**Background**

Robotics laboratories want to study whole-body movement and two-handed work in rooms built for people. They need a full-size electric humanoid robot with legs, arms and gripping hands, which they can open, repair and program themselves. A small robotics workshop will build it to order, one laboratory at a time, about 20 a year. It is a premium product: capability and repair come before price, but nothing may need costly tooling.

**Goals**

- 45 driven axes, hands included.
- Hold 5 kg in each hand, both arms at full reach.
- Stand on one leg with that knee bent, and reach the floor with the fingers.
- Turn to a bench behind it without moving its feet, as often as the program asks.
- Survive a stumble that puts three times its weight on one foot.
- Work for an hour on one charge, mixing standing, walking and lifting.

**Constraints**

- Standing height 1.5 to 1.9 m. It must walk upright through an opening 700 mm wide.
- Mass at most 95 kg.
- 48 V supply, to suit the laboratories' chargers.
- It hangs from the laboratory's gantry by two M8 lifting eyes to DIN 580, with or without its covers.
- A wireless stop must act even after any single fault in the torque cut, and must give the robot time to get low before its joints go slack.
- No cable may hang outside the arms, where it would catch on a bench.
- Dry indoor use. People work beside it when it is stopped.
- A leg or an arm must come off without opening any motor or gearbox.
- The maker is a machine shop with its own electronics bench. It cannot print metal, and it cannot harden or age metal by heat.

**Design reasoning**

**What one leg and one arm must hold**

I start with a mass, because every torque follows from it. I budget 80 kg. Thigh and shin are 312 and 385 mm, and shoulder to fingertip is 776 mm. The highest point stands at 1.71 m.

Standing on one leg sizes the legs. With the knee bent 48° and the shin leaning 21°, the knee is 385 × sin 21° = 138 mm from the load line. About 76 kg above it asks 76 × 9.81 × 0.138 = 103 N m. The hip roll axis is 153 mm from the middle. With 56 kg at the middle and a 12 kg free leg at 306 mm, it needs (56 × 0.153 + 12 × 0.306) × 9.81 = 120 N m. Bending forward 45° with both payloads puts about 50 kg at 0.45 m above the hips, or 78 N m on each hip pitch.

In the arm, the load sits 680 mm from the shoulder: 5 × 9.81 × 0.68 = 33 N m. The arm itself, about 8 kg centred at 280 mm, adds 22. At the first wrist bend, load and hand ask about 12 + 3 = 15 N m. The elbow needs under 30, the neck under 3.

**One cartridge in four sizes**

Twenty-three axes use the same kind of rotary cartridge: a bought frameless motor and hollow reducer, with our own can, shaft and driver board. The flat size gives 2.8 N m × 43 × 0.9 = 108 N m for hip pitch, knee and waist yaw. The large size gives 122 for hip roll and thigh twist, the medium 57 for shoulder and elbow, the small 15 for wrist and neck. Legs get cycloidal gearing, which takes landing shocks better than a strain wave's thin flexible ring. Arms get strain wave gearing, which is lighter.

Turning without end rules out cable loops round the joints, since a loop winds up. So each cartridge is hollow, and a capsule slip ring in its centre tube passes supply and data. The knees need none. Only waist, knees and ankles have flexing loops.

Three times body weight on one foot is 2.35 kN. A hip roll joint held on one side would put all of that overhang into its reducer. I use a fork instead: one cheek on the drive's output, the other on a 30 mm ball bearing. Shoulder, wrist and neck have smaller forks of the same pattern. The elbow stays one-sided, because its load is light.

**Knee, ankle and waist**

A flat drive on the knee axis would put over 2 kg at 380 mm below the hip and a 134 mm drum where the leg folds. I move it up to 230 mm, which cuts its inertia about the hip to (230/380)² = 37 %. It bulges outward, to 243 mm from the robot's middle. The arms hang 200 mm out, so they can't hang quite straight: the hands must be held in front of the thighs. A 50 mm crank, a link and an equal lever on the shin form a parallelogram, so the torque arrives one to one. The price comes at the ends of the 0 to 140° range, about 20° from dead centre. There the link's lever is only 16.8 mm, and 200 N m at peak makes 11.9 kN. The knee therefore runs in roller bearings.

The ankle must hold the robot at the sole's edge, 47 mm out: 785 N × 0.047 = 37 N m of roll. Pitch needs more. A rotary drive strong enough is 106 mm across, and the shin is about 84 wide at the ankle. So two push rods in the shin move a universal joint: equal strokes pitch it, opposed strokes roll it. A small motor on a 2 mm lead screw gives 2π × 0.42 / 0.002 × 0.87 = 1,150 N, and 3,000 at peak. At levers of 33 and 16 mm that is 76 and 37 N m rated. The same rods at 54 and 48 mm give the waist 124 and 110. Each rod end's ball stands in a clevis on a fitted M6 bolt: 1.5 kN a shear plane over 28 mm² is 53 MPa.

Each hand has two fingers and a thumb, worked by seven bought actuators of 1.5 N m. A bought flat actuator of 8 N m turns the wrist.

**Making twenty a year**

No die pays at this volume. Frames, forks and plates are milled from 7075-T6. Shins, upper arms, hip links and elbow links are hollow and curved, and would waste most of a block, so they are sand-cast in A356 with 4.5 mm walls and 1.5 to 2° of draft. We cannot age the castings, so their stresses must stay low, which has to be worked out for a stumble, and the M4 flange screws bite 8 mm. Pins and axles are turned from 42CrMo4, used as sold. Covers are printed in PA12, mostly 3 mm thick, which needs no moulds for their 37 different shapes.

**Supply and stop**

The pack is 48 V × 25 Ah = 1.2 kWh, low in the back. Two fans draw air through the flanks. Braking energy goes to a resistor outside the battery's bay.

A stop that cuts torque at once would drop the robot. The receiver tells the computer at once, which crouches, and 1.5 s later two separate contacts open two switches in series. The computer checks each one before the drives are enabled again. There are no brakes, which saves mass in every joint but means that a dead battery lets the robot fall. So the computer must sit it down while the pack still has the charge for that, and as a blown fuse gives no warning, it may stand near people only in the gantry's slings, drawn taut.

**Building it and opening it again**

Cartridges, rods and hands are built on the bench. The three flat drives go into the pelvis, then come waist, torso and head. Each leg and arm is finished aside and lifted into its hip or shoulder fork. To take one off, I remove the caps, unplug the leads under them, undo the output screws and the idler, and draw two dowels out through the cheek by their M3 threads. The battery slides out backward once the back cover is off. Two bosses on the shoulder beam stand through the covers' seam and take the M8 eyes.

**Against the brief**

- 45 axes: met (23 cartridges, 6 rods, 2 wrist actuators, 14 digit actuators).
- Height: met, 1.71 m. Width: 0.58 m with the hands held in front of the thighs and the thumbs outward. That leaves 60 mm a side for sway, and whether its walk keeps within them is to be tested.
- Mass: to be weighed. Adding up the pieces gives about 86 kg, over my budget but under 95.
- 5 kg in each hand at full reach: partly missed. The shoulder needs about 55 of its 57 N m and the wrist all of its 15, so neither has much in hand. With the torso's lean, I estimate 150 N m at the waist against 124 rated and 324 at peak, so the pose holds briefly, not for long. To hold it longer, the program must keep the torso upright, where the arms ask 2 × 55 = 110 N m of the waist. Whether waist, shoulders and wrists bear that for long is to be tested, as the arms' mass is an estimate. Nor can fingertips pinch 5 kg, since each presses with only 1.5 / 0.128 = 12 N. The load must hang over both fingers within about 30 mm of the knuckles, or it overloads the wrist.
- One leg, knee bent: met for a short time only. At 80 kg it would take 103 of 108 and 120 of 122 N m, but at the 86 kg that the pieces add up to it takes 111 and 129, over the rating though well under the peak of 200. At the sole's edge the ankle's roll takes 844 × 0.047 = 40 N m, over its 37, so for long stands the controller must keep the load within 43 mm of the foot's middle. Ratios of 49 and 55 instead of 43 and 47 would give 123 and 143 N m, barely over the 122 and 142.5 that 95 kg would ask, and only if the gearing's assumed 0.9 proves true, but would slow these joints from 600 to about 525 and 510° a second. Whether that is fast enough to catch a stumble has to be worked out along with the stronger reducers that a stumble needs. The model still has the lower ratios.
- Reaching the floor: the lengths allow it. In a deep crouch leaning 45°, the shoulder is about 690 mm up and the arm is 776 long. Balance there is to be tested.
- Turning round: met, the waist yaw has no end. How many turns its slip ring lasts must be asked of the supplier.
- Stumble: missed as it stands, and to be tested once cured. With the ankle rods at their peak as well, the ankle's side pins rely on their fit in the cast shin. Three times the weight asks up to 3 × 129 = 387 N m of the hip roll and 3 × 111 = 333 of the bent knee, against a peak of 200. Both need stronger reducers, which take some of the 9 kg left under the limit. Their sizes have to be worked out, and with them the hip drum, the thigh and the bolted joints that must house them and carry their torque. The model that follows doesn't have them, and can't be released without them. The ankle's roll, 96 N m at peak, holds the 2.53 kN only within 38 mm of the foot's middle, not out to the sole's edge at 47, so stronger ankle rods have to be worked out too. Within 20° of either end of its range the controller keeps the knee to 200 N m, as 333 at the very end would overload its bearings. Further in, the link's lever is at least 32 mm, and 333 N m makes 10.4 kN, less than the 11.9 at the end.
- One hour: to be tested. It allows under 1.2 kW on average, since sitting down needs a reserve.
- Stop after a single fault: met in the circuit, with two switches in series. It must be proved on each robot. Whether 1.5 s is enough to crouch from any pose is to be tested.
- Lifting eyes: met, as DIN 580 gives each M8 eye at least 95 kg at up to 45°, and two share 95 at most. But they sit closer together than the head is wide, so the slings must spread outward to pass it.
- Limbs that come off, no cable outside the arms: met, with the plugs under the forks' caps and the arms' leads inside links and covers.
- 48 V: the pack's 13 cells in series charge to 13 × 4.2 = 54.6 V. Whether the laboratories' chargers suit that has to be asked.
- Price: not costed.

design.py (build123d, millimetres) builds the pieces and their assembly, and ends with product, the parts list, where each made piece names the folder of its shop programs. Part 1 of 5:

FILE: design.py
"""Full-size electric humanoid with 45 driven axes.

Every link has its own frame: x forward, y to the robot's left, z up, with the limb hanging along -z.
"""
import functools
import math
from bisect import bisect
from collections import defaultdict, namedtuple
from itertools import accumulate

from build123d import *


# ---------------------------------------------------------------- skeleton
LEFT, RIGHT = 1, -1
SIDE = {LEFT: "left", RIGHT: "right"}
HIP_CANT = 6  # the hip pitch axes fall outward
HIP_FACE = 88  # pelvis centre to the hip pitch output
HIP_DROP = 68  # hip roll axis to the thigh twist output
THIGH = 312
SHIN = 385
ANKLE_HEIGHT = 80
WAIST_FACE = 122  # pelvis centre to the waist yaw output
WAIST_RISE = 50  # from there to the centre of the waist cross
SHOULDER_HEIGHT = 338  # above the waist cross
SHOULDER_FACE = 142
UPPER_ARM = 214  # shoulder roll axis to the arm twist output
ELBOW_DROP = 76
FOREARM = 150
WRIST_SPAN = 80  # between the two wrist bends
WRIST_NECK = 38
ROLL_LENGTH = 32
NECK_FACE = 458
HEAD_AXIS = 66  # above the neck pitch axis
KNUCKLE = (-14, 15, -58)
SWIVEL = (14, 24, -22)
THUMB_KNUCKLE = (0, 36, -58)
PHALANX = 62
FINGERTIP = 66

PELVIS_XY = (-251, 60)
PELVIS_TURN = (-51, 12, 2)  # yaw, pitch, roll
POSE = {
    "waist yaw": 41, "waist roll": -9, "waist pitch": 14, "neck yaw": 16, "neck pitch": 13,
    "left hip pitch": 74, "left hip roll": 17, "left thigh twist": -4, "left knee": 48,
    "right hip pitch": 62, "right hip roll": 27, "right thigh twist": 12,
    "left shoulder pitch": 146, "left shoulder roll": 27, "left arm twist": 113, "left elbow": 4,
    "left wrist pitch": 3, "left wrist yaw": -14, "left wrist roll": 164,
    "right shoulder pitch": 79, "right shoulder roll": 4, "right arm twist": -130, "right elbow": 40,
    "right wrist pitch": 5, "right wrist yaw": -47, "right wrist roll": 164,
    "left first finger knuckle": -33, "left first finger tip": -2, "left second finger knuckle": -37, "left second finger tip": 3,
    "left thumb swivel": -3, "left thumb knuckle": -60, "left thumb tip": 11,
    "right first finger knuckle": -10, "right first finger tip": 4, "right second finger knuckle": -23, "right second finger tip": 21,
    "right thumb swivel": 31, "right thumb knuckle": -60, "right thumb tip": 5,
}

# ---------------------------------------------------------------- fits and fasteners
PRESSED = {9: 9.04, 12: 12.05, 14: 14.05, 17: 17.05, 20: 20.06, 23: 23.06, 30: 30.07}  # the shaft of a press fit, by its H7 bore
SNUG = 0.01  # interference of a ball bearing, k5 and N7
BOND = 0.05  # play of a bonded round seat
SLIP = 0.04  # play of a pilot
LEAD_IN = 0.4
SEAM = 0.4  # half the gap between two covers
COVER = 3  # wall of a printed cover
RIM_LAND = 1.2  # blunts a printed rim that would run out to a feather edge
CAST_WALL = 4.5
PITCH = {2: 0.4, 2.5: 0.45, 3: 0.5, 4: 0.7, 5: 0.8, 6: 1.0, 8: 1.25}
CLEARANCE = {2: 2.4, 2.5: 2.9, 3: 3.4, 4: 4.5, 5: 5.5, 6: 6.6}
COUNTERBORE = {2: 4.4, 2.5: 5.2, 3: 6.4, 4: 8.2, 5: 9.6, 6: 11}
CAP, BUTTON, SUNK = "ISO4762", "ISO7380", "ISO10642"  # classes 12.9, 10.9 and 10.9; every screw is set with medium threadlocker
BEARINGS = {"6803": (17, 26, 5), "6804": (20, 32, 7), "6806": (30, 42, 7), "NJ1004": (20, 42, 12), "3008": (8, 22, 11)}
SEATS = {size: round(outer - SNUG, 2) for size, (_, outer, _) in BEARINGS.items()}
Screws = namedtuple("Screws", "head d length grip seats")  # a seat's z points out of the hole
DOWEL_LENGTH, DOWEL_PROUD, DOWEL_PLAY = 12, 6, 0.02  # pressed into one piece until it stands so far out; a slip fit in the other
DOWEL_SLOT = 0.5  # the dowel that clocks a joint has so much more room toward the pilot or dowel that centres it
Dowels = namedtuple("Dowels", "d seats length", defaults=[DOWEL_LENGTH])  # a seat lies in the joint's face, its z pointing toward the slip fit
FLANGE_PIN, OUTPUT_DOWEL, DOWEL_PULLER = 3, 5, Screws(CAP, 3, 5, 0, [Pos(0, 0, DOWEL_PROUD)])
TIE_HOLE = 3.4  # a 2.5 cable tie passes
JAM_NUT = 3  # height of the thin M6 nut

# ---------------------------------------------------------------- rotary drives: z = 0 is the output face
Motor = namedtuple("Motor", "d stack winding gap_d bore torque stator_grams rotor_grams")
Drive = namedtuple("Drive", "name motor gear ratio rated peak speed grams flange rim body length "
                            "output deep mouth bolts flange_pcd flange_screw output_pcd output_screw board hollow")
SMALL_BOARD, LARGE_BOARD = 47, 68
Hollow = namedtuple("Hollow", "name bearing journal bore tube tube_bore rotor_ring output_ring")  # diameters round the slip ring
NARROW, WIDE = Hollow("", "6804", 20, 16.5, 15.6, 13, 35.2, 22), Hollow("wide ", "6806", 30, 26.5, 25.6, 23, 55.2, 32)
# rated: motor torque x ratio x 0.9 (cycloidal) or 0.75 (strain wave), or what the reducer bears if that is less; peak: what the reducer bears
# one-legged stance asks 103 N m of a knee bent 48 degrees, and 120 N m of a hip roll
FLAT = Drive("Flat", Motor(115, 15, 6, 88, 72, 2.8, 560, 190), "cycloidal", 43, 108, 200, 600, 1250,
             flange=134, rim=10, body=120, length=26, output=84, deep=15, mouth=26, bolts=6,
             flange_pcd=127, flange_screw=4, output_pcd=52, output_screw=6, board=LARGE_BOARD, hollow=WIDE)
LARGE = Drive("Large", Motor(85, 26, 5.5, 63, 51, 2.9, 520, 200), "cycloidal", 47, 122, 200, 600, 980,
              flange=106, rim=10, body=90, length=30, output=72, deep=15, mouth=26, bolts=6,
              flange_pcd=98, flange_screw=4, output_pcd=52, output_screw=6, board=LARGE_BOARD, hollow=WIDE)
MEDIUM = Drive("Medium", Motor(70, 13, 5, 51, 40, 0.95, 220, 85), "strain wave", 80, 57, 100, 460, 480,
               flange=88, rim=8, body=74, length=20, output=60, deep=11, mouth=24, bolts=4,
               flange_pcd=81, flange_screw=4, output_pcd=42, output_screw=5, board=LARGE_BOARD, hollow=NARROW)
SMALL = Drive("Small", Motor(50, 14, 4, 35, 26, 0.42, 112, 49), "strain wave", 80, 15, 30, 460, 210,
              flange=66, rim=7, body=54, length=16, output=44, deep=9, mouth=20, bolts=4,
              flange_pcd=60, flange_screw=3, output_pcd=33, output_screw=3, board=SMALL_BOARD, hollow=NARROW)
AIR_GAP = 0.6
STATOR_RIM = 1.6
STATOR_SLOTS = 18
CAN_LAP = 5  # the motor can reaches so far over the reducer
TUBE_PRESS = 0.05
BEARING_BACK, WALL_BACK, RING_BACK, BOARD_BACK = 10.5, 11.5, 14.2, 17  # behind the stator stack
BOARD = 1.6
BOARD_INSET = 3.2  # screws and phase pins, from a driver's edge
BOARD_SCREW_ANGLES = (145, 325)
BOARD_POST, BOARD_RELIEF = 6.4, 3  # a driver stands on two posts, clear of the can
PHASE_PITCH = 4.2
SlipRing = namedtuple("SlipRing", "name hollow length pin pins")
POWER_PINS = [(x, y) for x in (1.6, -1.6) for y in (5.1, 1.7, -1.7, -5.1)]
ARM_RING = SlipRing("Slip ring", NARROW, 32, 1.4, [(-1.7, 1.7), (-1.7, -1.7), (1.7, -1.7), (1.7, 1.7)])
LEG_RING, WAIST_RING = SlipRing("Leg slip ring", WIDE, 44, 1.8, POWER_PINS), SlipRing("Waist slip ring", WIDE, 54, 1.8, POWER_PINS)
SOCKET_X, SMALL_SOCKET_X, SHANK_SOCKET_X = 7.6, -15.3, -4.8  # a socket's first row of pins
MICRO_FIT_PEG, NANO_FIT_PEG = 4.32, 9.68  # from there to its pegs
Driver = namedtuple("Driver", "name d ring pegs")  # pegs: x, y and diameter of each pair
ARM_DRIVER = Driver("Large", LARGE_BOARD, ARM_RING, [(SOCKET_X + MICRO_FIT_PEG, 2.35, 3)])
LEG_DRIVER = Driver("Leg", LARGE_BOARD, LEG_RING, [*ARM_DRIVER.pegs, (SHANK_SOCKET_X - NANO_FIT_PEG, 3.75, 1.7)])
WAIST_DRIVER = Driver("Waist", LARGE_BOARD, WAIST_RING, [*ARM_DRIVER.pegs, (-SOCKET_X - MICRO_FIT_PEG, 2.35, 3)])
WRIST_DRIVER = Driver("Small", SMALL_BOARD, ARM_RING, [(SMALL_SOCKET_X + MICRO_FIT_PEG, 3.85, 3)])
ROD_DRIVER = Driver("Rod", SMALL_BOARD, None, [(SMALL_SOCKET_X + MICRO_FIT_PEG, 2.35, 3)])
LID = 3
ROLL_D, ROLL_PCD, ROLL_OUTPUT, ROLL_OUTPUT_PCD = 56, 48, 38, 28

# ---------------------------------------------------------------- forks: the axis is x, the drive at +x, the base toward +z
Idler = namedtuple("Idler", "name bearing")
IDLER, HIP_IDLER = Idler("Idler", "6803"), Idler("Hip idler", "6806")  # stub and bearing in the second cheek
Fork = namedtuple("Fork", "drive gap cheek r high base half groove dome idler", defaults=[IDLER])
HIP_FORK = Fork(LARGE, 56, 12, 46, 66, 10, 33, 14, 19, HIP_IDLER)
SHOULDER_FORK = Fork(MEDIUM, 36, 8, 40, 58, 10, 32, 9, 9)
NECK_FORK = Fork(SMALL, 34, 7, 28, 55, 18, 30, 14.5, 7)
WRIST_FORK = Fork(SMALL, 34, 7, 28, 47, 10, 28, 14.5, 10)
ELBOW_FACE, ELBOW_BACK, ELBOW_CHEEK, ELBOW_R = 34, 50, 10, 39
BASE_GROOVE = 6.5

# ---------------------------------------------------------------- push rods: z = 0 is the upper ball
ROD_LENGTH, ROD_STROKE = 323, 36  # between the balls at mid travel; travel each way
ROD_D, ROD_NECK, ROD_BORE, ROD_GROMMET = 55, 27, 20, 9
ROD_TOP, ROD_END = -30, -226
ROD_STACK = -67  # upper face of the stator stack
ROD_BEARING = (-101, -90)
NUT_TOP, NUT_LENGTH = -140, 26
RETAINER = 2.5
HUB_FLOOR, LOCK_NUT = -63, 7  # the lock nut's seat in the rotor hub, and its height
SCREW_D, SCREW_LEAD = 8, 2
ROD_FORCE, ROD_PEAK, ROD_SPEED = 1150, 3000, 200  # the motor's 0.42 and 1.1 N m on the lead at 0.87
PUSH_TUBE, NUT_SOCKET = 14, 10
CAP_THREAD, CAP_SPIGOT, FINE_PITCH = 52, 8, 1
BALL_D, BALL_WIDTH, EYE_D, EYE_WIDTH, EYE_SHOULDER, EYE_THREAD = 14, 16, 20, 6, 18, 15
BALL_FOOT = 14
CLEVIS_GAP, CLEVIS_CHEEK = BALL_WIDTH + 0.06, 6  # each ball stands between a lug and an outer cheek
ROD_BOLT, ROD_BOLT_PLAIN, ROD_BOLT_HOLE, ROD_BOLT_SEAT = 40, 26, 6 + DOWEL_PLAY, 6  # length, ground shank, its reamed hole, and that hole's depth in the lug
EYE_FREE = 2  # thread left between the lower eye's shoulder and its jam nut
TUBE_END = EYE_SHOULDER + EYE_FREE + JAM_NUT - ROD_LENGTH

# ---------------------------------------------------------------- knee, ankle and waist
KNEE_DRIVE = (22, -162)  # x, z in the thigh
CRANK = 50
CRANK_ANGLE = 28  # forward of upright, at a straight knee
LINK_Y, LINK_WIDTH, LINK_PIN, LINK_STUB = -24, 14, 15, 14
LINK_LENGTH = math.hypot(KNEE_DRIVE[0], THIGH + KNEE_DRIVE[1])
KNEE_GAP, KNEE_EAR, KNEE_R, KNEE_LUG = 44, 15, 28, 12
AXLE, KNEE_JOURNAL, CRANK_JOURNAL, CRANK_BUSH = 20, BEARINGS["NJ1004"][2], LINK_WIDTH + 0.8, 23
AXLE_PILOT, AXLE_COLLAR, AXLE_CAP = (24, 4), (34, 2.5), (26, 4)  # diameter and length
PLATE_SEAT = 52
HEAD_SLANT, HEAD_SEAT, HEAD_PLATE = 25, -48, 8  # the face between knee head and shin
ANKLE_ROD_TOP, ANKLE_ROD_FOOT = (-14, 32, -66), (-33, 16, 0)  # in the knee head; in the foot
WAIST_ROD_TOP, WAIST_ROD_FOOT = (80, 48, 322), (54, 48, 0)
CLEVIS_HALF = 9  # half the width of a lug and its cheek
ANKLE_CLEVIS_DEPTH, WAIST_CLEVIS_DEPTH, BRACKET_CLEVIS_DEPTH = 15, 24, 16  # from a ball to the floor of its gap
ANKLE_CROSS, WAIST_CROSS = (18, 31), (28, 28)  # half lengths along x and y
PIN, BUSH_D, BUSH_FLANGE, BUSH_LENGTH = 10, 12, 18, 9
PIN_SUNK = 8  # a pin's journal goes so deep into its cross
PIN_LAND, PIN_FLANGE = 14, 28
CROSS_GAP, CROSS_LUG, LUG_R = 1.05, 11, 15  # from a cross to the lugs that carry it; their thickness and radius
ANKLE_EAR = 42
ANKLE_PITCH, ANKLE_ROLL = 45, 25  # travel each way
STOP_RIB, STOP_INSIDE, STOP_REACH = (-6, 5), 25, (20, 28)  # the pitch stop in the shin's fork: x, its inner y, and its heights over the ankle
WAIST_STOP = 26  # tilt at which the waist fork lands on the base
ROCKER_BACK, ROCKER_HALF, ROCKER_LOW = -52, 50, -22  # the fork's two rockers: rear end, outer face and underside
HORN_TIP = (48, 35, 38.5)  # outer lower corner of the fork's two horns
SOLE, FOOT_PLATE, SENSOR = 8, 10, 14
GROMMET, TRUNK_GROMMET, GROMMET_SQUEEZE = 12, 16, 0.4

# ---------------------------------------------------------------- torso and head
FLOOR, SHELF = (48, 58), (240, 250)
SIDE_PLATE = (84, 90)
BEAM_DEPTH, BEAM_ROW = 45, 282
FRAME_DOWEL, FRAME_DOWEL_SEAT = 5, 4.98
BATTERY = (-128, -12, 180)  # back, front, height
AIR_DUCT = 14  # between the battery and each side plate: as much way out as a fan's hole has
POWER_BOARD, POWER_BOARD_AT = (76, 132), (-87, -13, SHELF[1])
FLANK_SEAM, RIM_WALL = 98, 7
VENT = (-44, 127)
CARRIER = (70, 75)
HEAD_R, BEZEL_R, FACE_R = 95, 101, 74

# ---------------------------------------------------------------- skins: z, back, front, right, left, fullness (2 is an ellipse)
TORSO_SKIN = [(14, -136, 98, -108, 108, 4.5), (60, -144, 106, -116, 116, 4.5), (150, -146, 117, -122, 122, 4.5), (205, -158, 121, -126, 126, 4.2),
              (290, -155, 121, -136, 136, 3.8), (340, -151, 112, -139, 139, 3.5), (375, -146, 92, -138, 138, 3.3), (400, -132, 68, -128, 128, 3),
              (416, -104, 54, -102, 102, 2.7), (426, -62, 46, -58, 58, 2.3)]
THIGH_SKIN = [(-350, -12, 12, -71, 71, 5), (-338, -30, 30, -73, 73, 5), (-312, -42, 50, -74, 74, 5), (-280, -46, 78, -74, 74, 4.8), (-245, -50, 85, -75, 75, 4.8),
              (-205, -55, 90, -76, 76, 4.8), (-160, -59, 96, -77, 76, 4.8), (-122, -62, 92, -76, 75, 4.4), (-80, -64, 78, -74, 74, 4),
              (-42, -64, 75, -71.5, 73, 3.8), (-24, -63, 71, -69, 70, 3.4), (-13, -62, 63, -65, 62, 3.4)]
SHIN_SKIN = [(-403, -6, 6, -39, 39, 4), (-397, -14, 14, -41, 41, 4), (-380, -22, 22, -41, 41, 4), (-345, -34, 30, -42, 42, 3.5), (-290, -43, 36, -45, 45, 3.2),
             (-230, -47, 47, -50, 50, 3), (-165, -49, 63, -63, 63, 3), (-110, -42, 74, -65, 65, 3), (-60, -35, 75, -65, 65, 3.2), (-8, -32, 72, -64, 64, 3.2)]
ANKLE_BROW = [(-362, -10, 22, -33, 33, 3), (-350, -10, 35, -33, 33, 2.8), (-340, -10, 37, -31, 31, 2.6), (-328, -10, 28, -28, 28, 2.4)]  # the lip over the shin's fork
UPPER_ARM_SKIN = [(-208, -45, 45, -45, 45, 2), (-150, -45, 45, -45, 45, 2.1), (-105, -43, 43, -45, 45, 2.5), (-70, -38, 35, -45, 45, 3.6),
                  (-44, -31.5, 26.5, -45, 45, 6), (-2, -31, 26, -45, 45, 8)]
ELBOW_SKIN = [(-80, -43, 43, -43, 43, 2), (-64, -43, 42, -42, 42, 2.2), (-44, -45, 24, -37, 37, 3.4), (-8, -44, 22, -35, 35, 4)]
HIP_SKIN = [(-72, -43, 43, -43, 43, 2), (-50, -45, 43, -43.5, 43.5, 2.4), (-6, -49, 43, -51, 51, 4)]
FOREARM_SKIN = [(-102.6, -47, 47, -31, 33, 4.6), (-86, -40, 40, -33, 44, 3), (-60, -36, 36, -38, 54, 3.2), (-48, -29.5, 29.5, -42, 57, 3.8), (-38, -20, 20, -44, 56, 4)]
HEAD_PROFILE = [(48, -105), (66, -94), (82, -75), (92, -48), (HEAD_R, -10), (HEAD_R, 30), (HEAD_R, 79)]  # radius, x


# ================================================================ sketch and feature helpers
X, Y, Z = Vector(1, 0, 0), Vector(0, 1, 0), Vector(0, 0, 1)
ADD, CUT, KEEP = Mode.ADD, Mode.SUBTRACT, Mode.INTERSECT
HOME = Location()


def seat(at, out, x=None):
    """A frame at a point, with its z along out."""
    return Plane(origin=at, x_dir=x, z_dir=out).location


def polar(r, angle):
    return r * math.cos(math.radians(angle)), r * math.sin(math.radians(angle))


def bolt_circle(at, pcd, count, z=0):
    return [at * Pos(*polar(pcd / 2, (k + 0.5) * 360 / count), z) for k in range(count)]


def joined(arcs):
    """The face inside a row of points and three-point arcs, with straight lines between them."""
    edges = []
    for this, following in zip(arcs, arcs[1:] + arcs[:1]):
        if len(this) == 3:
            edges.append(Edge.make_three_point_arc(*this))
        if (following[0] - this[-1]).length > 1e-6:
            edges.append(Edge.make_line(this[-1], following[0]))
    return Face(Wire(edges))


def outline(*corners):
    """A sketch through corners (u, v), or (u, v, radius) where they are rounded."""
    points, arcs = [Vector(*c[:2]) for c in corners], []
    for k, (corner, p) in enumerate(zip(corners, points)):
        if len(corner) == 2:
            arcs.append([p])
            continue
        a, b = (points[k - 1] - p).normalized(), (points[(k + 1) % len(points)] - p).normalized()
        half, r = math.acos(a.dot(b)) / 2, corner[2]
        arcs.append([p + a * (r / math.tan(half)), p + (a + b).normalized() * (r / math.sin(half) - r), p + b * (r / math.tan(half))])
    return joined(arcs)


def oblong(u0, u1, v0, v1, *radius):
    return outline((u0, v0, *radius), (u1, v0, *radius), (u1, v1, *radius), (u0, v1, *radius))


def belt(*circles):
    """A sketch that runs anticlockwise round circles (u, v, radius); a negative radius is a hollow, 0 a corner."""
    pairs = zip(circles, circles[1:] + circles[:1])
    normals = [math.degrees(math.atan2(b[1] - a[1], b[0] - a[0]) - math.acos((a[2] - b[2]) / math.dist(a[:2], b[:2]))) for a, b in pairs]
    arcs = []
    for k, (u, v, r) in enumerate(circles):
        sweep = (normals[k] - normals[k - 1]) % 360 - 360 * (r < 0)
        arcs.append([Vector(u, v) + Vector(*polar(r, normals[k - 1] + sweep * t)) for t in ((0, 0.5, 1) if r else (0,))])
    return joined(arcs)


def across(axis, at):
    """The sketch plane square to an axis: u, v are y, z on x; x, z on y; x, y on z."""
    return {"x": Plane.YZ.offset(at), "y": Plane.XZ.offset(-at), "z": Plane.XY.offset(at)}[axis]


def pad(sketch, axis, start, end, mode=ADD):
    extrude(across(axis, min(start, end)) * sketch, abs(end - start), dir={"x": X, "y": Y, "z": Z}[axis], mode=mode)


def boss(seats, d, start, end, mode=ADD):
    with Locations(*[s * Pos(0, 0, (start + end) / 2) for s in (seats if isinstance(seats, list) else [seats])]):
        Cylinder(d / 2, abs(end - start), mode=mode)


def hole(seats, d, start, end):
    boss(seats, d, start, end, CUT)


def turned(*profile, at=HOME, mode=ADD):
    """A profile of corners (radius, z), revolved about the z of a frame."""
    axis = Plane(at)
    revolve(at * (Plane.XZ * outline(*profile)), Axis(axis.origin, axis.z_dir), mode=mode)


def bore(at, d, depth):
    """A seat with a lead-in chamfer, sunk into the face that a frame stands on."""
    turned((0, 0), (d / 2 + LEAD_IN, 0), (d / 2, -LEAD_IN), (d / 2, -depth), (0, -depth), at=at, mode=CUT)


def countersink(at, d):
    turned((0, 0), (1.12 * d, 0), (0, -1.12 * d), at=at, mode=CUT)


def clear(screws, sunk=0):
    """Clearance holes, counterbored for the heads over the length sunk."""
    hole(screws.seats, CLEARANCE[screws.d], -screws.grip - 0.01, 0)
    if screws.head == SUNK:
        for s in screws.seats:
            countersink(s, screws.d)
    if sunk:
        hole(screws.seats, COUNTERBORE[screws.d], 0, sunk)


def moved(screws, *frames):
    return screws._replace(seats=[f * s for f in frames for s in screws.seats])


def thread_end(screws):
    return -screws.length - 2 * PITCH[screws.d]


def tap(screws, through=0):
    """Tapped holes: through a wall of that thickness, or blind with the tap drill running on."""
    if through:
        hole(screws.seats, screws.d, -screws.grip, -screws.grip - through)
        return
    pitch = PITCH[screws.d]
    hole(screws.seats, screws.d, -screws.grip, thread_end(screws))
    hole(screws.seats, screws.d - pitch, -screws.grip, thread_end(screws) - 2 * pitch)


def dowel_slot(at, d, toward, through=0):
    """A slot as wide as a dowel's hole, pointing at what centres the joint."""
    r = (d + DOWEL_PLAY) / 2
    slot = seat(at.position, heading(at), toward.position - at.position) * belt((-DOWEL_SLOT / 2, 0, r), (DOWEL_SLOT / 2, 0, r))
    extrude(slot, through or DOWEL_PROUD + 0.5, dir=heading(at), mode=CUT)


def ream(dowels, through=0):
    """A link's hole and slot for two dowels: through a wall of that thickness, or blind with the drill running on."""
    first, second = dowels.seats
    hole(first, dowels.d + DOWEL_PLAY, 0, through or DOWEL_PROUD + 0.5)
    if not through:
        hole(first, dowels.d - 0.3, 0, DOWEL_PROUD + 2)
    dowel_slot(second, dowels.d, first, through)


def fine_thread(male, d, start, end):
    return {"male": male, "d": d, "pitch": FINE_PITCH, "from": [0, 0, start], "to": [0, 0, end]}


def threads(*patterns):
    """The tapped holes of a bought unit."""
    return [{"male": False, "d": s.d, "pitch": PITCH[s.d], "from": point(at, 0, 0, -s.grip), "to": point(at, 0, 0, thread_end(s))}
            for s in patterns for at in s.seats]


def tapped_unit(*patterns):
    for s in patterns:
        hole(s.seats, s.d, -s.grip, thread_end(s))


def point(frame, x=0, y=0, z=0):
    return [round(v, 4) for v in (frame * Pos(x, y, z)).position]


def heading(frame, way=Z):
    return [round(v, 7) for v in (frame * Pos(way)).position - frame.position]


def section(z, x0, x1, y0, y1, n, draft):
    """A superellipse at height z, whose two halves lean in from the parting by the draft."""
    x, y, a, b, edges = (x0 + x1) / 2, (y0 + y1) / 2, (x1 - x0) / 2, (y1 - y0) / 2, []
    lean, turns = b * math.tan(math.radians(draft)), [k * math.pi / 200 for k in range(201)]
    rise = [0, *(math.sin(t) ** (2 / n) for t in turns[1:-1]), 0]
    fine = [((a - lean * r) * math.copysign(abs(math.cos(t)) ** (2 / n), math.cos(t)), b * r) for t, r in zip(turns, rise)]
    run = [0, *accumulate(math.dist(p, q) for p, q in zip(fine, fine[1:]))]
    spots = [(bisect(run, s := run[-1] * k / 16) - 1, s) for k in range(1, 16)]
    flat = [fine[0], *([p + (q - p) * (s - run[i]) / (run[i + 1] - run[i]) for p, q in zip(fine[i], fine[i + 1])] for i, s in spots), fine[-1]]
    for side in (1, -1):
        ways = [Vector(-lean, way * side * b).normalized() * (run[-1] / 16) for way in (1, -1)]
        edges.append(Edge.make_spline([Vector(x + u, y + side * v, z) for u, v in flat], ways, parameters=list(range(17)), scale=False))
    return Wire(edges)


def even(rows, count=22):
    """Rows at even steps, on curves that pass through the given ones and never overshoot them."""
    steps = [math.hypot(b[0] - a[0], max(abs(v - u) for u, v in zip(a[1:5], b[1:5]))) for a, b in zip(rows, rows[1:])]
    rates = [[(v - u) / h for u, v in zip(a, b)] for a, b, h in zip(rows, rows[1:], steps)]
    slopes = [rates[0], *([2 * p * q / (p + q) if p * q > 0 else 0 for p, q in zip(a, b)] for a, b in zip(rates, rates[1:])), rates[-1]]
    out = []
    for i in range(count):
        s, k = i * sum(steps) / (count - 1), 0
        while k < len(steps) - 1 and s > steps[k]:
            s, k = s - steps[k], k + 1
        t, h = s / steps[k], steps[k]
        out.append([(1 + 2 * t) * (1 - t) ** 2 * a + t * (1 - t) ** 2 * h * p + t * t * (3 - 2 * t) * b + t * t * (t - 1) * h * q
                    for a, b, p, q in zip(rows[k], rows[k + 1], slopes[k], slopes[k + 1])])
    return out


def skin(rows, wall=0, draft=0):
    """A smooth solid lofted through rows. With a wall: the room inside it, which runs 0.5 past both ends."""
    if wall:
        near = [(rows[max(k - 1, 0)], rows[min(k + 1, len(rows) - 1)]) for k in range(len(rows))]
        rows = [[r[0], *(r[i] + wall * min(math.hypot(1, (b[i] - a[i]) / (b[0] - a[0])), 3) * (1 if i % 2 else -1) for i in range(1, 5)), r[5]]
                for r, (a, b) in zip(rows, near)]
        rows[0][0] -= 0.5
        rows[-1][0] += 0.5
    return Solid.make_loft([section(*r, draft) for r in even(rows)])


def shell(outside, inside, screws):
    """A printed skin with a post from its wall to the frame at each screw."""
    with BuildPart() as room:
        add(inside)
        for s in screws:
            hole(s.seats, COUNTERBORE[s.d] + 4, -s.grip, 70)
    with BuildPart() as cover:
        add(outside)
        add(room.part, mode=CUT)
        for s in screws:
            clear(s, 70)
    return cover.part


def cover_screws(*spots):
    """Button screws that hold a cover on the frame; each spot is a point on the frame and the way out."""
    return Screws(BUTTON, 3, 8, COVER, [seat(Vector(at) + out * COVER, out) for at, out in spots])


def other_hand(part):
    with BuildPart() as piece:
        add(part)
        mirror(about=Plane.XZ, mode=Mode.REPLACE)
    return piece.part


# ================================================================ standard parts
def make_screw(head, d, length):
    wide = {CAP: {2: 3.8, 2.5: 4.5, 3: 5.5, 4: 7, 5: 8.5, 6: 10}[d], BUTTON: 1.9 * d, SUNK: 2.24 * d}[head] / 2
    top = {CAP: d, BUTTON: 0.55 * d, SUNK: 0}[head]
    crown = {CAP: [(d / 2, 0), (wide, 0), (wide, 0.9 * d), (wide - 0.1 * d, d)],
             BUTTON: [(d / 2, 0), (wide, 0), (wide, 0.1 * d), (0.75 * wide, 0.4 * d), (0.45 * wide, top)],
             SUNK: [(d / 2, d / 2 - wide), (wide, 0)]}[head]
    with BuildPart() as screw:
        turned((0, -length), (0.38 * d, -length), (d / 2, 0.12 * d - length), *crown, (0, top))
        with BuildSketch(Plane.XY.offset(top)):
            RegularPolygon((0.46 if head == CAP else 0.37) * d, 6)
        extrude(amount=-0.4 * d, mode=CUT)
    return screw.part


def make_lock_nut():
    with BuildPart() as nut:
        with BuildSketch():
            RegularPolygon(5, 6, major_radius=False)
        extrude(amount=5.2)
        turned((0, 5.2), (4.7, 5.2), (4, LOCK_NUT), (0, LOCK_NUT))
        Hole(3)
    return nut.part


def make_nut(height):
    with BuildPart() as nut:
        with BuildSketch():
            RegularPolygon(5, 6, major_radius=False)
        extrude(amount=height)
        turned((3, 0), (4.9, 0), (6, 0.7), (6, height - 0.7), (4.9, height), (3, height), mode=KEEP)
    return nut.part


def make_ring(inner, outer, length):
    with BuildPart() as ring:
        turned((inner / 2, 0), (outer / 2, 0), (outer / 2, length), (inner / 2, length))
    return ring.part


def make_dowel(d, length=DOWEL_LENGTH):
    with BuildPart() as dowel:
        boss(HOME, d, DOWEL_PROUD - length, DOWEL_PROUD)
        chamfer(dowel.edges().filter_by(GeomType.CIRCLE), LEAD_IN)
    return dowel.part


def make_pull_dowel():
    """Its outer end is tapped for a puller, and a flat lets the air out of its blind hole."""
    with BuildPart() as dowel:
        add(make_dowel(OUTPUT_DOWEL))
        with Locations((OUTPUT_DOWEL / 2, 0)):
            Box(0.2, OUTPUT_DOWEL, DOWEL_LENGTH, mode=CUT)
        tapped_unit(DOWEL_PULLER)
    return dowel.part


def make_insert():
    with BuildPart() as insert:
        boss(HOME, INSERT_D, 0, -INSERT_LENGTH)
        Hole(1.5)
    return insert.part


def make_inner_race(d, outer, width):
    return make_ring(d, d + 0.32 * (outer - d), width)


def make_outer_race(d, outer, width):
    return make_ring(d + 0.32 * (outer - d) + 0.3, outer, width)


def make_flanged_bush():
    r = PRESSED[BUSH_D] / 2
    with BuildPart() as bush:
        turned((PIN / 2 + 0.02, 1), (BUSH_FLANGE / 2, 1), (BUSH_FLANGE / 2, 0), (r, 0), (r, 1 - BUSH_LENGTH), (PIN / 2 + 0.02, 1 - BUSH_LENGTH))
    return bush.part


def make_grommet(cable, d=GROMMET, length=8, flange=2):
    r = (d + GROMMET_SQUEEZE) / 2
    with BuildPart() as grommet:
        turned((cable / 2, flange), (d / 2 + flange, flange), (d / 2 + flange, 0), (r, 0), (r, 1 - length), (r - 0.5, -length), (cable / 2, -length))
    return grommet.part


# ================================================================ rotary drive cartridge
def stack_end(drive):
    """The rear face of the stator stack."""
    return -(drive.length + 1 + drive.motor.winding + drive.motor.stack)


def board_seat(drive):
    return Pos(0, 0, stack_end(drive) - BOARD_BACK) * Rot(180, 0, 0)


def board_holes(d):
    return [polar(d / 2 - BOARD_INSET, a) for a in BOARD_SCREW_ANGLES]


def phase_holes(d):
    r = d / 2 - BOARD_INSET
    return [polar(r, 90 + k * math.degrees(PHASE_PITCH / r)) for k in (1, 0, -1)]


def thermistor_holes(d):
    r = d / 2 - BOARD_INSET
    return [polar(r, 270 + k * math.degrees(PHASE_PITCH / r)) for k in (-0.5, 0.5)]


def stator_pins(drive):
    return [board_seat(drive) * Pos(*p) for p in phase_holes(drive.board) + thermistor_holes(drive.board)]


def can_screws(drive):
    r = drive.body / 2 - 0.25
    return Screws(SUNK, 2, 6, r - drive.motor.d / 2, [Rot(0, 0, a) * seat((r, 0, 2 - drive.length), X) for a in (0, 120, 240)])


def board_screws(drive):
    return Screws(CAP, 2.5, 6, BOARD, [board_seat(drive) * Pos(*p, BOARD) for p in board_holes(drive.board)])


def flange_seat(drive, at=HOME):
    """The face of the link that a drive's flange is bolted to."""
    return at * Pos(0, 0, -1 - drive.rim)


def flange_screws(drive, at=HOME):
    d = drive.flange_screw
    grip = drive.rim - d
    return Screws(CAP, d, grip + 2 * d, grip, bolt_circle(flange_seat(drive, at), drive.flange_pcd, drive.bolts, grip))


def output_screws(drive, at=HOME, grip=4):
    d = drive.output_screw
    return Screws(CAP, d, grip + {6: 8, 5: 6, 3: 4}[d], grip, bolt_circle(at, drive.output_pcd, drive.bolts, grip))


def flange_pin(drive, at=HOME, hand=LEFT):
    """The pilot centres a flange, one dowel clocks it, and its screws' grip carries the torque. A mirrored link takes the dowel in the flange's other hole."""
    return flange_seat(drive, at) * Rot(0, 0, hand * (120 if drive.bolts == 6 else 90)) * Pos(drive.flange_pcd / 2, 0) * Rot(180, 0, 0)


def output_dowels(drive, at=HOME):
    """They centre and clock the link, and carry its torque: a fork could not slide over a pilot. They are drawn out through its cheek to open it."""
    return Dowels(OUTPUT_DOWEL, [at * Pos(*polar(drive.output_pcd / 2, a + 360 / drive.bolts)) for a in (0, 180)])


def drive_seat(drive, at, depth, through=0):
    """Pilot bore, tapped holes and dowel slot for a drive's flange."""
    bore(flange_seat(drive, at), drive.body, depth)
    tap(flange_screws(drive, at), through)
    dowel_slot(flange_pin(drive, at), FLANGE_PIN, flange_seat(drive, at))


def make_reducer_case(drive):
    r, back, spigot, hub = drive.body / 2 - SLIP / 2, -drive.length, drive.motor.d / 2, drive.hollow.journal / 2 + 3.1
    with BuildPart() as case:
        turned((drive.output / 2 + 0.1, -1), (drive.flange / 2 - 1, -1), (drive.flange / 2, -2), (drive.flange / 2, -1 - drive.rim), (r, -1 - drive.rim),
               (r, back + CAN_LAP), (spigot, back + CAN_LAP), (spigot, back - 4), (spigot - 1.2, back - 4), (spigot - 1.2, back), (hub, back),
               (hub, -drive.deep - 0.2), (drive.output / 2 + 0.1, -drive.deep - 0.2))
        if drive is not FLAT:  # the castellated rim that shows at the limbs' joints
            with Locations((0, 0, -1)), PolarLocations(drive.flange / 2, 4 * drive.bolts, 45 / drive.bolts):
                Box(3, drive.flange / 20, 2 * drive.rim - 4, mode=CUT)
        clear(flange_screws(drive), drive.rim)
        hole([flange_pin(drive, hand=s) for s in (LEFT, RIGHT)], FLANGE_PIN, 0, -drive.rim)
        tapped_unit(can_screws(drive))
    return case.part


def make_reducer_output(drive):
    tube, way, dowels = drive.hollow.tube / 2, drive.hollow.tube_bore / 2, output_dowels(drive)
    with BuildPart() as output:
        turned((drive.mouth / 2, 0), (drive.output / 2, 0), (drive.output / 2, -drive.deep), (tube, -drive.deep), (tube, 4 - drive.deep),
               (way, 4 - drive.deep), (way + 1, 5 - drive.deep), (drive.mouth / 2, 5 - drive.deep))
        tapped_unit(output_screws(drive))
        hole(dowels.seats, dowels.d, 0, DOWEL_PROUD - dowels.length)
    return output.part


def make_reducer_input(drive):
    with BuildPart() as hub:
        boss(HOME, drive.hollow.journal + 6, -drive.deep - 0.4, -drive.length)
        hole(HOME, drive.hollow.journal, 0, -drive.length)
    return hub.part


def make_stator(drive):
    motor, back = drive.motor, stack_end(drive)
    front, inner, outer = back + motor.stack, motor.gap_d / 2 + 1.3, motor.d / 2 - STATOR_RIM
    with BuildPart() as stator:
        turned((motor.gap_d / 2, back), (inner, back), (inner, back - motor.winding), (outer, back - motor.winding), (outer, back), (motor.d / 2, back),
               (motor.d / 2, front), (outer, front), (outer, front + motor.winding), (inner, front + motor.winding), (inner, front), (motor.gap_d / 2, front))
        with Locations((0, 0, front + motor.winding)), PolarLocations((inner + outer) / 2, STATOR_SLOTS):
            Box(outer - inner + 1, 1, 1.5 * motor.winding, mode=CUT)  # between the coils
        if drive.board / 2 - BOARD_INSET < inner + 1:  # terminal bridges to the phase pins and the thermistor's
            for turn in (HOME, Rot(0, 0, 180)):
                pad(turn * oblong(-6.5, 6.5, -inner - 2, BOARD_INSET + 2 - drive.board / 2), "z", back - motor.winding, back - 3)
        boss(stator_pins(drive), 1.4, motor.winding - BOARD_BACK - 1, BOARD)
    return stator.part


def make_magnet_ring(drive):
    motor = drive.motor
    with BuildPart() as ring:
        boss(HOME, motor.gap_d - 2 * AIR_GAP, stack_end(drive) - 2, stack_end(drive) + motor.stack + 2)
        Hole(motor.bore / 2)
    return ring.part


def rotor_profile(drive):
    """Collar, magnet seat, bearing shoulder and rear journal of a rotor shaft."""
    back, r, journal = stack_end(drive), (drive.motor.bore - BOND) / 2, (drive.hollow.journal + SNUG) / 2
    collar, shoulder, end = back + drive.motor.stack + 2, drive.hollow.journal / 2 + 1.5, back - BEARING_BACK - 2
    return [(r + 1.5, collar + 2), (r + 1.5, collar), (r, collar), (r, back - 1.5), (r - 0.5, back - 2), (shoulder, back - 2), (shoulder, back - 3.5),
            (journal, back - 3.5), (journal, end + LEAD_IN), (journal - LEAD_IN, end)]


def make_rotor_shaft(drive):
    rotor, front, hollow = rotor_profile(drive), -drive.deep - 1, drive.hollow
    journal, shoulder = PRESSED[hollow.journal] / 2, hollow.journal / 2 + 2
    with BuildPart() as shaft:
        turned((hollow.bore / 2, front), (journal - LEAD_IN, front), (journal, front - LEAD_IN), (journal, -drive.length), (shoulder, -drive.length),
               (shoulder, rotor[0][1]), *rotor, (hollow.bore / 2, rotor[-1][1]))
    return shaft.part


def rear_wall_profile(drive):
    """Board skirt, bearing seat and winding room at the rear of a motor."""
    back, skirt, race = stack_end(drive), drive.board / 2, SEATS[drive.hollow.bearing] / 2
    floor, rim, lip, hub = back - drive.motor.winding - 1, drive.motor.d / 2 - 1.2, round(race - 1), round(race) + 1.5
    return [(skirt + 0.5, back - 10), (skirt + 0.5, back - BOARD_BACK), (skirt - 5.5, back - BOARD_BACK), (skirt - 5.5, back - WALL_BACK), (lip, back - WALL_BACK),
            (lip, back - BEARING_BACK), (race, back - BEARING_BACK), (race, back - 3.5 - LEAD_IN), (race + LEAD_IN, back - 3.5), (hub, back - 3.5), (hub, floor), (rim, floor), (rim, back)]


def rear_wall_features(drive):
    """The skirt is cut down to two posts, so that no pad or via of the driver lies on metal."""
    with BuildPart() as relief:
        boss(board_seat(drive), drive.board + 2, 0, -BOARD_RELIEF)
        with Locations(*[board_seat(drive) * Rot(0, 0, a) * Pos(drive.board / 2, 0) for a in BOARD_SCREW_ANGLES]):
            Box(14, BOARD_POST, 3 * BOARD_RELIEF, mode=CUT)
    add(relief.part, mode=CUT)
    hole(stator_pins(drive), 2.8, 0, drive.motor.winding + 1 - BOARD_BACK)
    tap(board_screws(drive))


def can_body(drive):
    r, inner, front = drive.body / 2 - 0.1, (drive.motor.d + BOND) / 2, CAN_LAP - drive.length
    with BuildPart() as can:
        turned((inner + LEAD_IN, front), (r, front), (r, stack_end(drive) - 9), (r - 1, stack_end(drive) - 10), *rear_wall_profile(drive),
               (inner, stack_end(drive)), (inner, front - LEAD_IN))
        rear_wall_features(drive)
    return can.part


def make_motor_can(drive):
    screws = can_screws(drive)
    with BuildPart() as can:
        add(can_body(drive))
        clear(screws._replace(grip=screws.grip + 1))
        hole(screws.seats, 2.24 * screws.d, 0, 1)
    return can.part


def make_centre_tube(drive):
    """Pressed square against its shoulder in the output."""
    front, back, r, way = 4 - drive.deep, stack_end(drive) - RING_BACK, (drive.hollow.tube + TUBE_PRESS) / 2, drive.hollow.tube_bore / 2
    with BuildPart() as tube:
        turned((way, front), (r - 0.3, front), (r, front - 0.3), (r, back), (way, back))
    return tube.part


def make_rotor_encoder_ring(hollow):
    """A steel cup with the magnet on its rim. It has the motor's 20 poles, whose field dies out before it reaches the output's chip."""
    r, rim, high = (hollow.journal + SNUG + BOND) / 2, hollow.rotor_ring / 2, RING_BACK - BEARING_BACK
    with BuildPart() as ring:
        turned((rim - 2.6, 0), (rim, 0), (rim, 2.4), (r + 1.5, 2.4), (r + 1.5, high), (r, high), (r, 1.7), (rim - 2.6, 1.7))
    return ring.part


def make_output_encoder_ring(hollow):
    return make_ring(hollow.tube + TUBE_PRESS + BOND, hollow.output_ring, 1.4)


def make_slip_ring_brushes(ring):
    """Its insulating pin block holds it off the driver's soldered tails."""
    (x, y), block = max(ring.pins), RING_BACK - BOARD_BACK
    with BuildPart() as capsule:
        boss(HOME, ring.hollow.tube_bore - 0.6, block, 6.2 - ring.length)
        pad(oblong(-x - 1.3, x + 1.3, -y - 1.3, y + 1.3), "z", block, 0)
        hole(HOME, ring.hollow.tube_bore / 2 + 0.6, -4, -ring.length)
        boss([Pos(*p) for p in ring.pins], ring.pin, 0, BOARD)
    return capsule.part


def make_slip_ring_rotor(ring):
    """A rubber collar drives it from the centre tube: it takes up run-out, and pulls out with the driver."""
    with BuildPart() as rotor:
        boss(HOME, ring.hollow.tube_bore + GROMMET_SQUEEZE, -ring.length, 6 - ring.length)
        chamfer(rotor.edges().filter_by(GeomType.CIRCLE), 1)
        boss(HOME, ring.hollow.tube_bore / 2 + 0.5, -4.2, 6 - ring.length)
    return rotor.part


def make_driver_board(driver):
    with BuildPart() as board:
        boss(HOME, driver.d, 0, BOARD)
        hole([Pos(*p) for p in board_holes(driver.d)], 2.7, 0, BOARD)
        hole([Pos(*p) for p in phase_holes(driver.d) + thermistor_holes(driver.d)], 1.6, 0, BOARD)
        if driver.ring:
            hole([Pos(*p) for p in driver.ring.pins], driver.ring.pin + 0.2, 0, BOARD)
        for x, y, d in driver.pegs:
            hole([Pos(x, y), Pos(x, -y)], d, 0, BOARD)
    return board.part


def lid_screws(drive, at=HOME):
    angles = (90, 270) if drive is SMALL else (60, 180, 300)
    return Screws(SUNK, 3, 8, LID, [at * Pos(*polar(drive.flange_pcd / 2 - 0.5, a)) for a in angles])


def make_lid(drive, idler=IDLER):
    """Closes the board's end of a drum, and carries the idler of a fork. z = 0 is its outer face."""
    r, spigot, recess = drive.flange / 2 + 0.5, drive.body / 2 - 0.05, BEARINGS[idler.bearing][0] / 2
    with BuildPart() as lid:
        turned((0, -1), (recess, -1), (recess, 0), (r, 0), (r, -LID), (spigot, -LID), (spigot, -LID - 1), (5.5, -LID - 1), (5.5, -LID - 4), (0, -LID - 4))
        hole(HOME, 5, 0, -LID - 4)
        clear(lid_screws(drive)._replace(grip=LID + 1))
    return lid.part


def make_idler(kind=IDLER):
    d, _, width = BEARINGS[kind.bearing]
    r, collar, shoulder, top = (d + SNUG) / 2, d / 2 + 1.3, width + 2.5, width + 4
    with BuildPart() as idler:
        turned((2.75, -1), (r - LEAD_IN, -1), (r, LEAD_IN - 1), (r, shoulder), (collar, shoulder), (collar, top), (top - 3.4, top), (2.75, 6.15))
    return idler.part

# ================================================================ roller screw push rod
ROD_MOTOR = Pos(0, 0, ROD_STACK + stack_end(SMALL)) * Rot(180, 0, 0)  # the small drive's motor parts, board upward
CAP_THREADS = [fine_thread(True, CAP_THREAD, ROD_TOP - CAP_SPIGOT, ROD_TOP - 2), fine_thread(False, CAP_THREAD, ROD_TOP, ROD_TOP - CAP_SPIGOT - 1)]
TUBE_THREADS = [fine_thread(male, PUSH_TUBE, NUT_TOP - NUT_LENGTH, NUT_TOP - NUT_LENGTH - NUT_SOCKET - 2 * male) for male in (True, False)]
SPANNER_HOLES = [Pos(s * 20, 0, ROD_TOP - 3) for s in (1, -1)]
TOMMY_HOLE = seat((PUSH_TUBE / 2, 0, TUBE_END + 22), X)
JAM_SEAT = Pos(0, 0, TUBE_END - JAM_NUT)
SLEEVE = 2 * ROD_STROKE + 13
NUT_KEYS = Screws(CAP, 3, 3, 0, [seat((s * 9.8, 0, NUT_TOP - NUT_LENGTH / 2), X * s) for s in (1, -1)])
RETAINER_SEAT = Pos(0, 0, ROD_BEARING[1])
RETAINER_SCREWS = Screws(BUTTON, 3, 6, RETAINER, bolt_circle(HOME, 28, 4, RETAINER))
SCREW_STUD = {"male": True, "d": 6, "pitch": 1, "from": [0, 0, HUB_FLOOR - 2], "to": [0, 0, HUB_FLOOR + LOCK_NUT + 1]}
ROD_WINDOW = seat((ROD_D / 2, 0, ROD_STACK + BOARD_BACK + BOARD + 3.5), X)


def make_rod_barrel():
    """It tapers over the motor, where the two rods of an ankle draw together."""
    inner, low, race = (SMALL.motor.d + BOND) / 2, ROD_STACK - SMALL.motor.stack, SEATS["3008"] / 2
    thread, core = CAP_THREADS[1]["to"][2], CAP_THREAD / 2 - 0.54 * FINE_PITCH
    with BuildPart() as barrel:
        turned((CAP_THREAD / 2, ROD_TOP), (ROD_D / 2, ROD_TOP), (ROD_D / 2, -66), (ROD_D / 2 - 1.3, -88), (ROD_NECK / 2 + 2, -99), (ROD_NECK / 2, -110), (ROD_NECK / 2, ROD_END + 1),
               (ROD_NECK / 2 - 1, ROD_END), (ROD_BORE / 2 + LEAD_IN, ROD_END), (ROD_BORE / 2, ROD_END + LEAD_IN), (ROD_BORE / 2, ROD_BEARING[0]),
               (race, ROD_BEARING[0]), (race, ROD_BEARING[1]), (19, ROD_BEARING[1]), (inner - 1.2, low - 5), (inner - 1.2, low), (inner, low),
               (inner, thread - 2.5), (core, thread - 2), (core, thread), (CAP_THREAD / 2, thread))
        hole(ROD_WINDOW, ROD_GROMMET, 0, -4)
        key = NUT_TOP - NUT_LENGTH / 2  # the keys' slots end the travel
        pad(belt((0, key - ROD_STROKE + 0.1, 2.85), (0, key + ROD_STROKE - 0.1, 2.85)), "x", -ROD_NECK, ROD_NECK, CUT)
        tap(moved(RETAINER_SCREWS, RETAINER_SEAT))
    return barrel.part


def make_bearing_retainer():
    """Takes the rod's push from the thrust bearing's outer ring."""
    with BuildPart() as retainer:
        boss(HOME, 37, 0, RETAINER)
        Hole(9.25)
        clear(RETAINER_SCREWS)
    return retainer.part


def make_rod_end_shield():
    r = SMALL.motor.d / 2
    with BuildPart() as shield:
        turned((r, stack_end(SMALL)), (r, stack_end(SMALL) - 10), *rear_wall_profile(SMALL))
        rear_wall_features(SMALL)
    return shield.part


def make_rod_cap():
    """Screwed into the barrel with a pin spanner, and set with threadlocker."""
    r, end = CAP_THREAD / 2, ROD_TOP - CAP_SPIGOT
    with BuildPart() as cap:
        turned((0, -EYE_SHOULDER), (6, -EYE_SHOULDER), (12, ROD_TOP + 4), (17, ROD_TOP + 2), (24, ROD_TOP + 2), (ROD_D / 2, ROD_TOP + 1.5), (ROD_D / 2, ROD_TOP),
               (r - 0.8, ROD_TOP), (r - 0.8, ROD_TOP - 2), (r, ROD_TOP - 2), (r, end + 0.7), (r - 0.7, end), (0, end))
        hole(HOME, 6, 0, end)
        hole(SPANNER_HOLES, 3.2, 0, 6)
    return cap.part


def make_rod_magnet():
    """Caps the rotor hub, under the driver's multi-turn sensor."""
    r, high = (NARROW.journal + SNUG + BOND) / 2, RING_BACK - BEARING_BACK
    with BuildPart() as cap:
        turned((0, 0), (r + 1.5, 0), (r + 1.5, high), (r, high), (r, 1.6), (0, 1.6))
    return cap.part


def make_rod_rotor_hub():
    """A lock nut in its rear clamps it, and the thrust bearing's inner ring, against the screw's collar."""
    rotor = rotor_profile(SMALL)
    front, floor = (ROD_STACK + stack_end(SMALL) - z for z in (ROD_BEARING[1], HUB_FLOOR))
    with BuildPart() as hub:
        turned((4, front - LEAD_IN), (4 + LEAD_IN, front), (6, front), (6, rotor[0][1]), *rotor, (NARROW.bore / 2, rotor[-1][1]), (NARROW.bore / 2, floor), (4, floor))
    return hub.part


def make_roller_screw():
    """Its end is machined to order: collar, k5 bearing journal, hub seat and M6 stud."""
    journal, hub, end, top = 4.004, 3.99, NUT_TOP - NUT_LENGTH - ROD_STROKE - 2, SCREW_STUD["to"][2]
    with BuildPart() as screw:
        turned((0, top), (3, top), (3, HUB_FLOOR - 2), (hub, HUB_FLOOR - 2), (hub, ROD_BEARING[1] - 0.5), (journal, ROD_BEARING[1] - 1), (journal, ROD_BEARING[0]),
               (6, ROD_BEARING[0]), (6, ROD_BEARING[0] - 2), (SCREW_D / 2, ROD_BEARING[0] - 2), (SCREW_D / 2, end), (0, end))
    return screw.part


def make_roller_nut():
    low = NUT_TOP - NUT_LENGTH
    with BuildPart() as nut:
        turned((SCREW_D / 2 + 0.03, NUT_TOP), (9.8, NUT_TOP), (9.8, low - NUT_SOCKET), (PUSH_TUBE / 2, low - NUT_SOCKET), (PUSH_TUBE / 2, low), (SCREW_D / 2 + 0.03, low))
        tapped_unit(NUT_KEYS)
    return nut.part


def make_push_tube():
    """Screwed home in the nut by a bar through its cross hole, and set with threadlocker."""
    top, end, r, way = NUT_TOP - NUT_LENGTH, TUBE_END, PUSH_TUBE / 2, SCREW_D / 2 + 0.5
    with BuildPart() as tube:
        turned((way, top), (r - 0.7, top), (r, top - 0.7), (r, end + 10), (5, end), (0, end), (0, top - 82.7), (way, top - 80))
        tap(Screws(CAP, 6, EYE_THREAD - EYE_FREE - JAM_NUT, 0, [seat((0, 0, end), -Z)]))
        hole(TOMMY_HOLE, 4.2, 0, -PUSH_TUBE)
    return tube.part


def make_rod_end_eye():
    """The bolt runs along y, and the M6 stud along -z.

    The upper eye is screwed home in the cap. The lower one is turned into line with it, a quarter turn at most, and locked by a jam nut at 6 kN.
    """
    with BuildPart() as eye:
        boss(seat((0, 0, 0), Y), EYE_D, -EYE_WIDTH / 2, EYE_WIDTH / 2)
        turned((0, -8), (2.8, -8), (2.8, -12), (4.5, -15), (4.5, -EYE_SHOULDER), (3, -EYE_SHOULDER), (3, -EYE_SHOULDER - EYE_THREAD), (0, -EYE_SHOULDER - EYE_THREAD))
        Sphere(BALL_D / 2 + 0.04, rotation=(90, 0, 0), mode=CUT)
    return eye.part


def make_rod_end_ball():
    """Its necks let the eye tilt 29.5 degrees. The bolt, along z, clamps its two wide feet between lug and cheek."""
    half = [(3.02, BALL_WIDTH / 2), (BALL_FOOT / 2, BALL_WIDTH / 2), (BALL_FOOT / 2, 7.5), (4, 5.7)]
    with BuildPart() as ball:
        Sphere(BALL_D / 2)
        turned(*half, *[(r, -z) for r, z in reversed(half)])
        Hole(3.02)
    return ball.part


def clevis(centre):
    """Along y: the lug's face, and the inner and outer faces of the cheek beyond the ball."""
    lug = centre[1] - BALL_WIDTH / 2
    return lug, lug + CLEVIS_GAP, lug + CLEVIS_GAP + CLEVIS_CHEEK


def rod_bolts(centre):
    """The fitted bolts of a pair of rod ends, from both sides through cheek and ball. Each draws its cheek onto the ball, and is set with threadlocker."""
    (x, _, z), (lug, _, outer) = centre, clevis(centre)
    return Screws(CAP, 6, ROD_BOLT, outer - lug + ROD_BOLT_SEAT, [seat((x, s * outer, z), Y * s) for s in (1, -1)])


def clevis_holes(centre, through=0):
    """Cheek and lug are reamed in line for the bolt's shank."""
    bolts = rod_bolts(centre)
    for at in bolts.seats:
        bore(at, ROD_BOLT_HOLE, bolts.grip)
    tap(bolts, through)


# ================================================================ forks and drums
def fork_output(fork):
    return seat((fork.gap, 0, 0), X, Z)


def fork_root(fork):
    """The output face that a yoke is bolted to."""
    return seat((0, 0, fork.high), -Z, X)


def drum_mount(face):
    """The drive in a drum: output toward +x, socket toward the link's neck."""
    return seat((face, 0, 0), X, -Z)


def lid_seat(back):
    return seat((-back, 0, 0), -X, -Z)


def cap_screws(fork):
    spots = [polar(fork.r - 5, a) for a in (-10, 190)]
    if fork.drive is SMALL:
        spots += [(s * (fork.half - 7), 29) for s in (1, -1)]
    return cover_screws(*[((fork.gap + fork.cheek, y, z), X) for y, z in spots])


def cheek_outline(fork, grow=0, top=None):
    top = top or fork.high
    return belt((0, 0, fork.r + grow), (fork.half + grow, top, 0), (-fork.half - grow, top, 0))


def fork_body(fork):
    """Two cheeks on a base: one is bolted to the drive and grooved for its leads, the other holds the idler bearing."""
    outer, crotch = fork.gap + fork.cheek, fork.high - fork.base
    with BuildPart() as body:
        pad(cheek_outline(fork), "x", -outer, outer)
        pad(oblong(-fork.gap, fork.gap, -fork.r - 5, crotch, *[3.2] * (fork is WRIST_FORK)), "y", -fork.r - 10, fork.r + 10, CUT)
        hole(fork_output(fork), fork.drive.mouth, 0, fork.cheek)
        clear(output_screws(fork.drive, fork_output(fork)), fork.cheek)
        ream(output_dowels(fork.drive, fork_output(fork)), fork.cheek)
        pad(oblong(-fork.groove / 2, fork.groove / 2, 0, fork.high), "x", fork.gap + 3.5, outer, CUT)
        idler = seat((-outer, 0, 0), -X)
        bore(idler, SEATS[fork.idler.bearing], fork.cheek - 1.5)
        hole(idler, BEARINGS[fork.idler.bearing][1] - 3, 0, -fork.cheek)
        caps = cap_screws(fork)
        tap(caps._replace(seats=caps.seats + [Rot(0, 0, 180) * s for s in caps.seats]), fork.cheek)
    return body.part


def make_yoke(fork):
    with BuildPart() as yoke:
        add(fork_body(fork))
        hole(fork_root(fork), fork.drive.mouth, 0, fork.base)
        clear(output_screws(fork.drive, fork_root(fork)), fork.base)
        ream(output_dowels(fork.drive, fork_root(fork)))
        pad(oblong(0, fork.gap + fork.cheek, -fork.groove / 2, fork.groove / 2), "z", fork.high - BASE_GROOVE, fork.high, CUT)
    return yoke.part


def make_fork_cap(fork, domed=True):
    """The cap over a cheek; it hides the screws and the leads."""
    face, top = fork.gap + fork.cheek, fork.high - (10 if domed and fork is WRIST_FORK else 1)
    tail = min(fork.dome - 1.5, 6) if domed else fork.dome - 2
    with BuildPart() as cap:
        steps = [(fork.gap + 1, 3, top), (face + 1.5, 3, top), (face + 0.8 * tail, -1, top - 1), (face + tail, -6, top - 5)]
        loft([across("x", x) * cheek_outline(fork, grow, end) for x, grow, end in steps], ruled=True)
        if domed:
            turned((0, 0.5), (fork.r + 2, 0.5), (fork.r + 1, 0.45 * fork.dome, 4), (0.68 * fork.r, fork.dome, 6), (0, fork.dome), at=seat((face, 0, 0), X, Z))
        if fork is HIP_FORK:  # a seam round its flat crown
            turned((26, 0), (26, -0.7), (27.2, -0.7), (27.2, 0), at=seat((face + fork.dome, 0, 0), X, Z), mode=CUT)
        pad(cheek_outline(fork, 0.4, fork.high + 0.4), "x", fork.gap, face, CUT)
        hole(seat((face, 0, 0), X), fork.drive.output_pcd + 11, 0, 3.5)
        hole(seat((face, 0, 0), X), 1.3 * fork.r, 0, (fork.dome if domed else tail) - 2.5)
        pad(oblong(-fork.groove / 2, fork.groove / 2, 0, fork.high), "x", face, face + 2.8, CUT)
        clear(cap_screws(fork), fork.dome)
    return cap.part


Drum = namedtuple("Drum", "drive face back d rows neck")  # a cast drum along x on a neck along -z
HIP_DRUM = Drum(LARGE, HIP_FORK.gap, HIP_FORK.gap - 1, 107, HIP_SKIN, HIP_DROP)
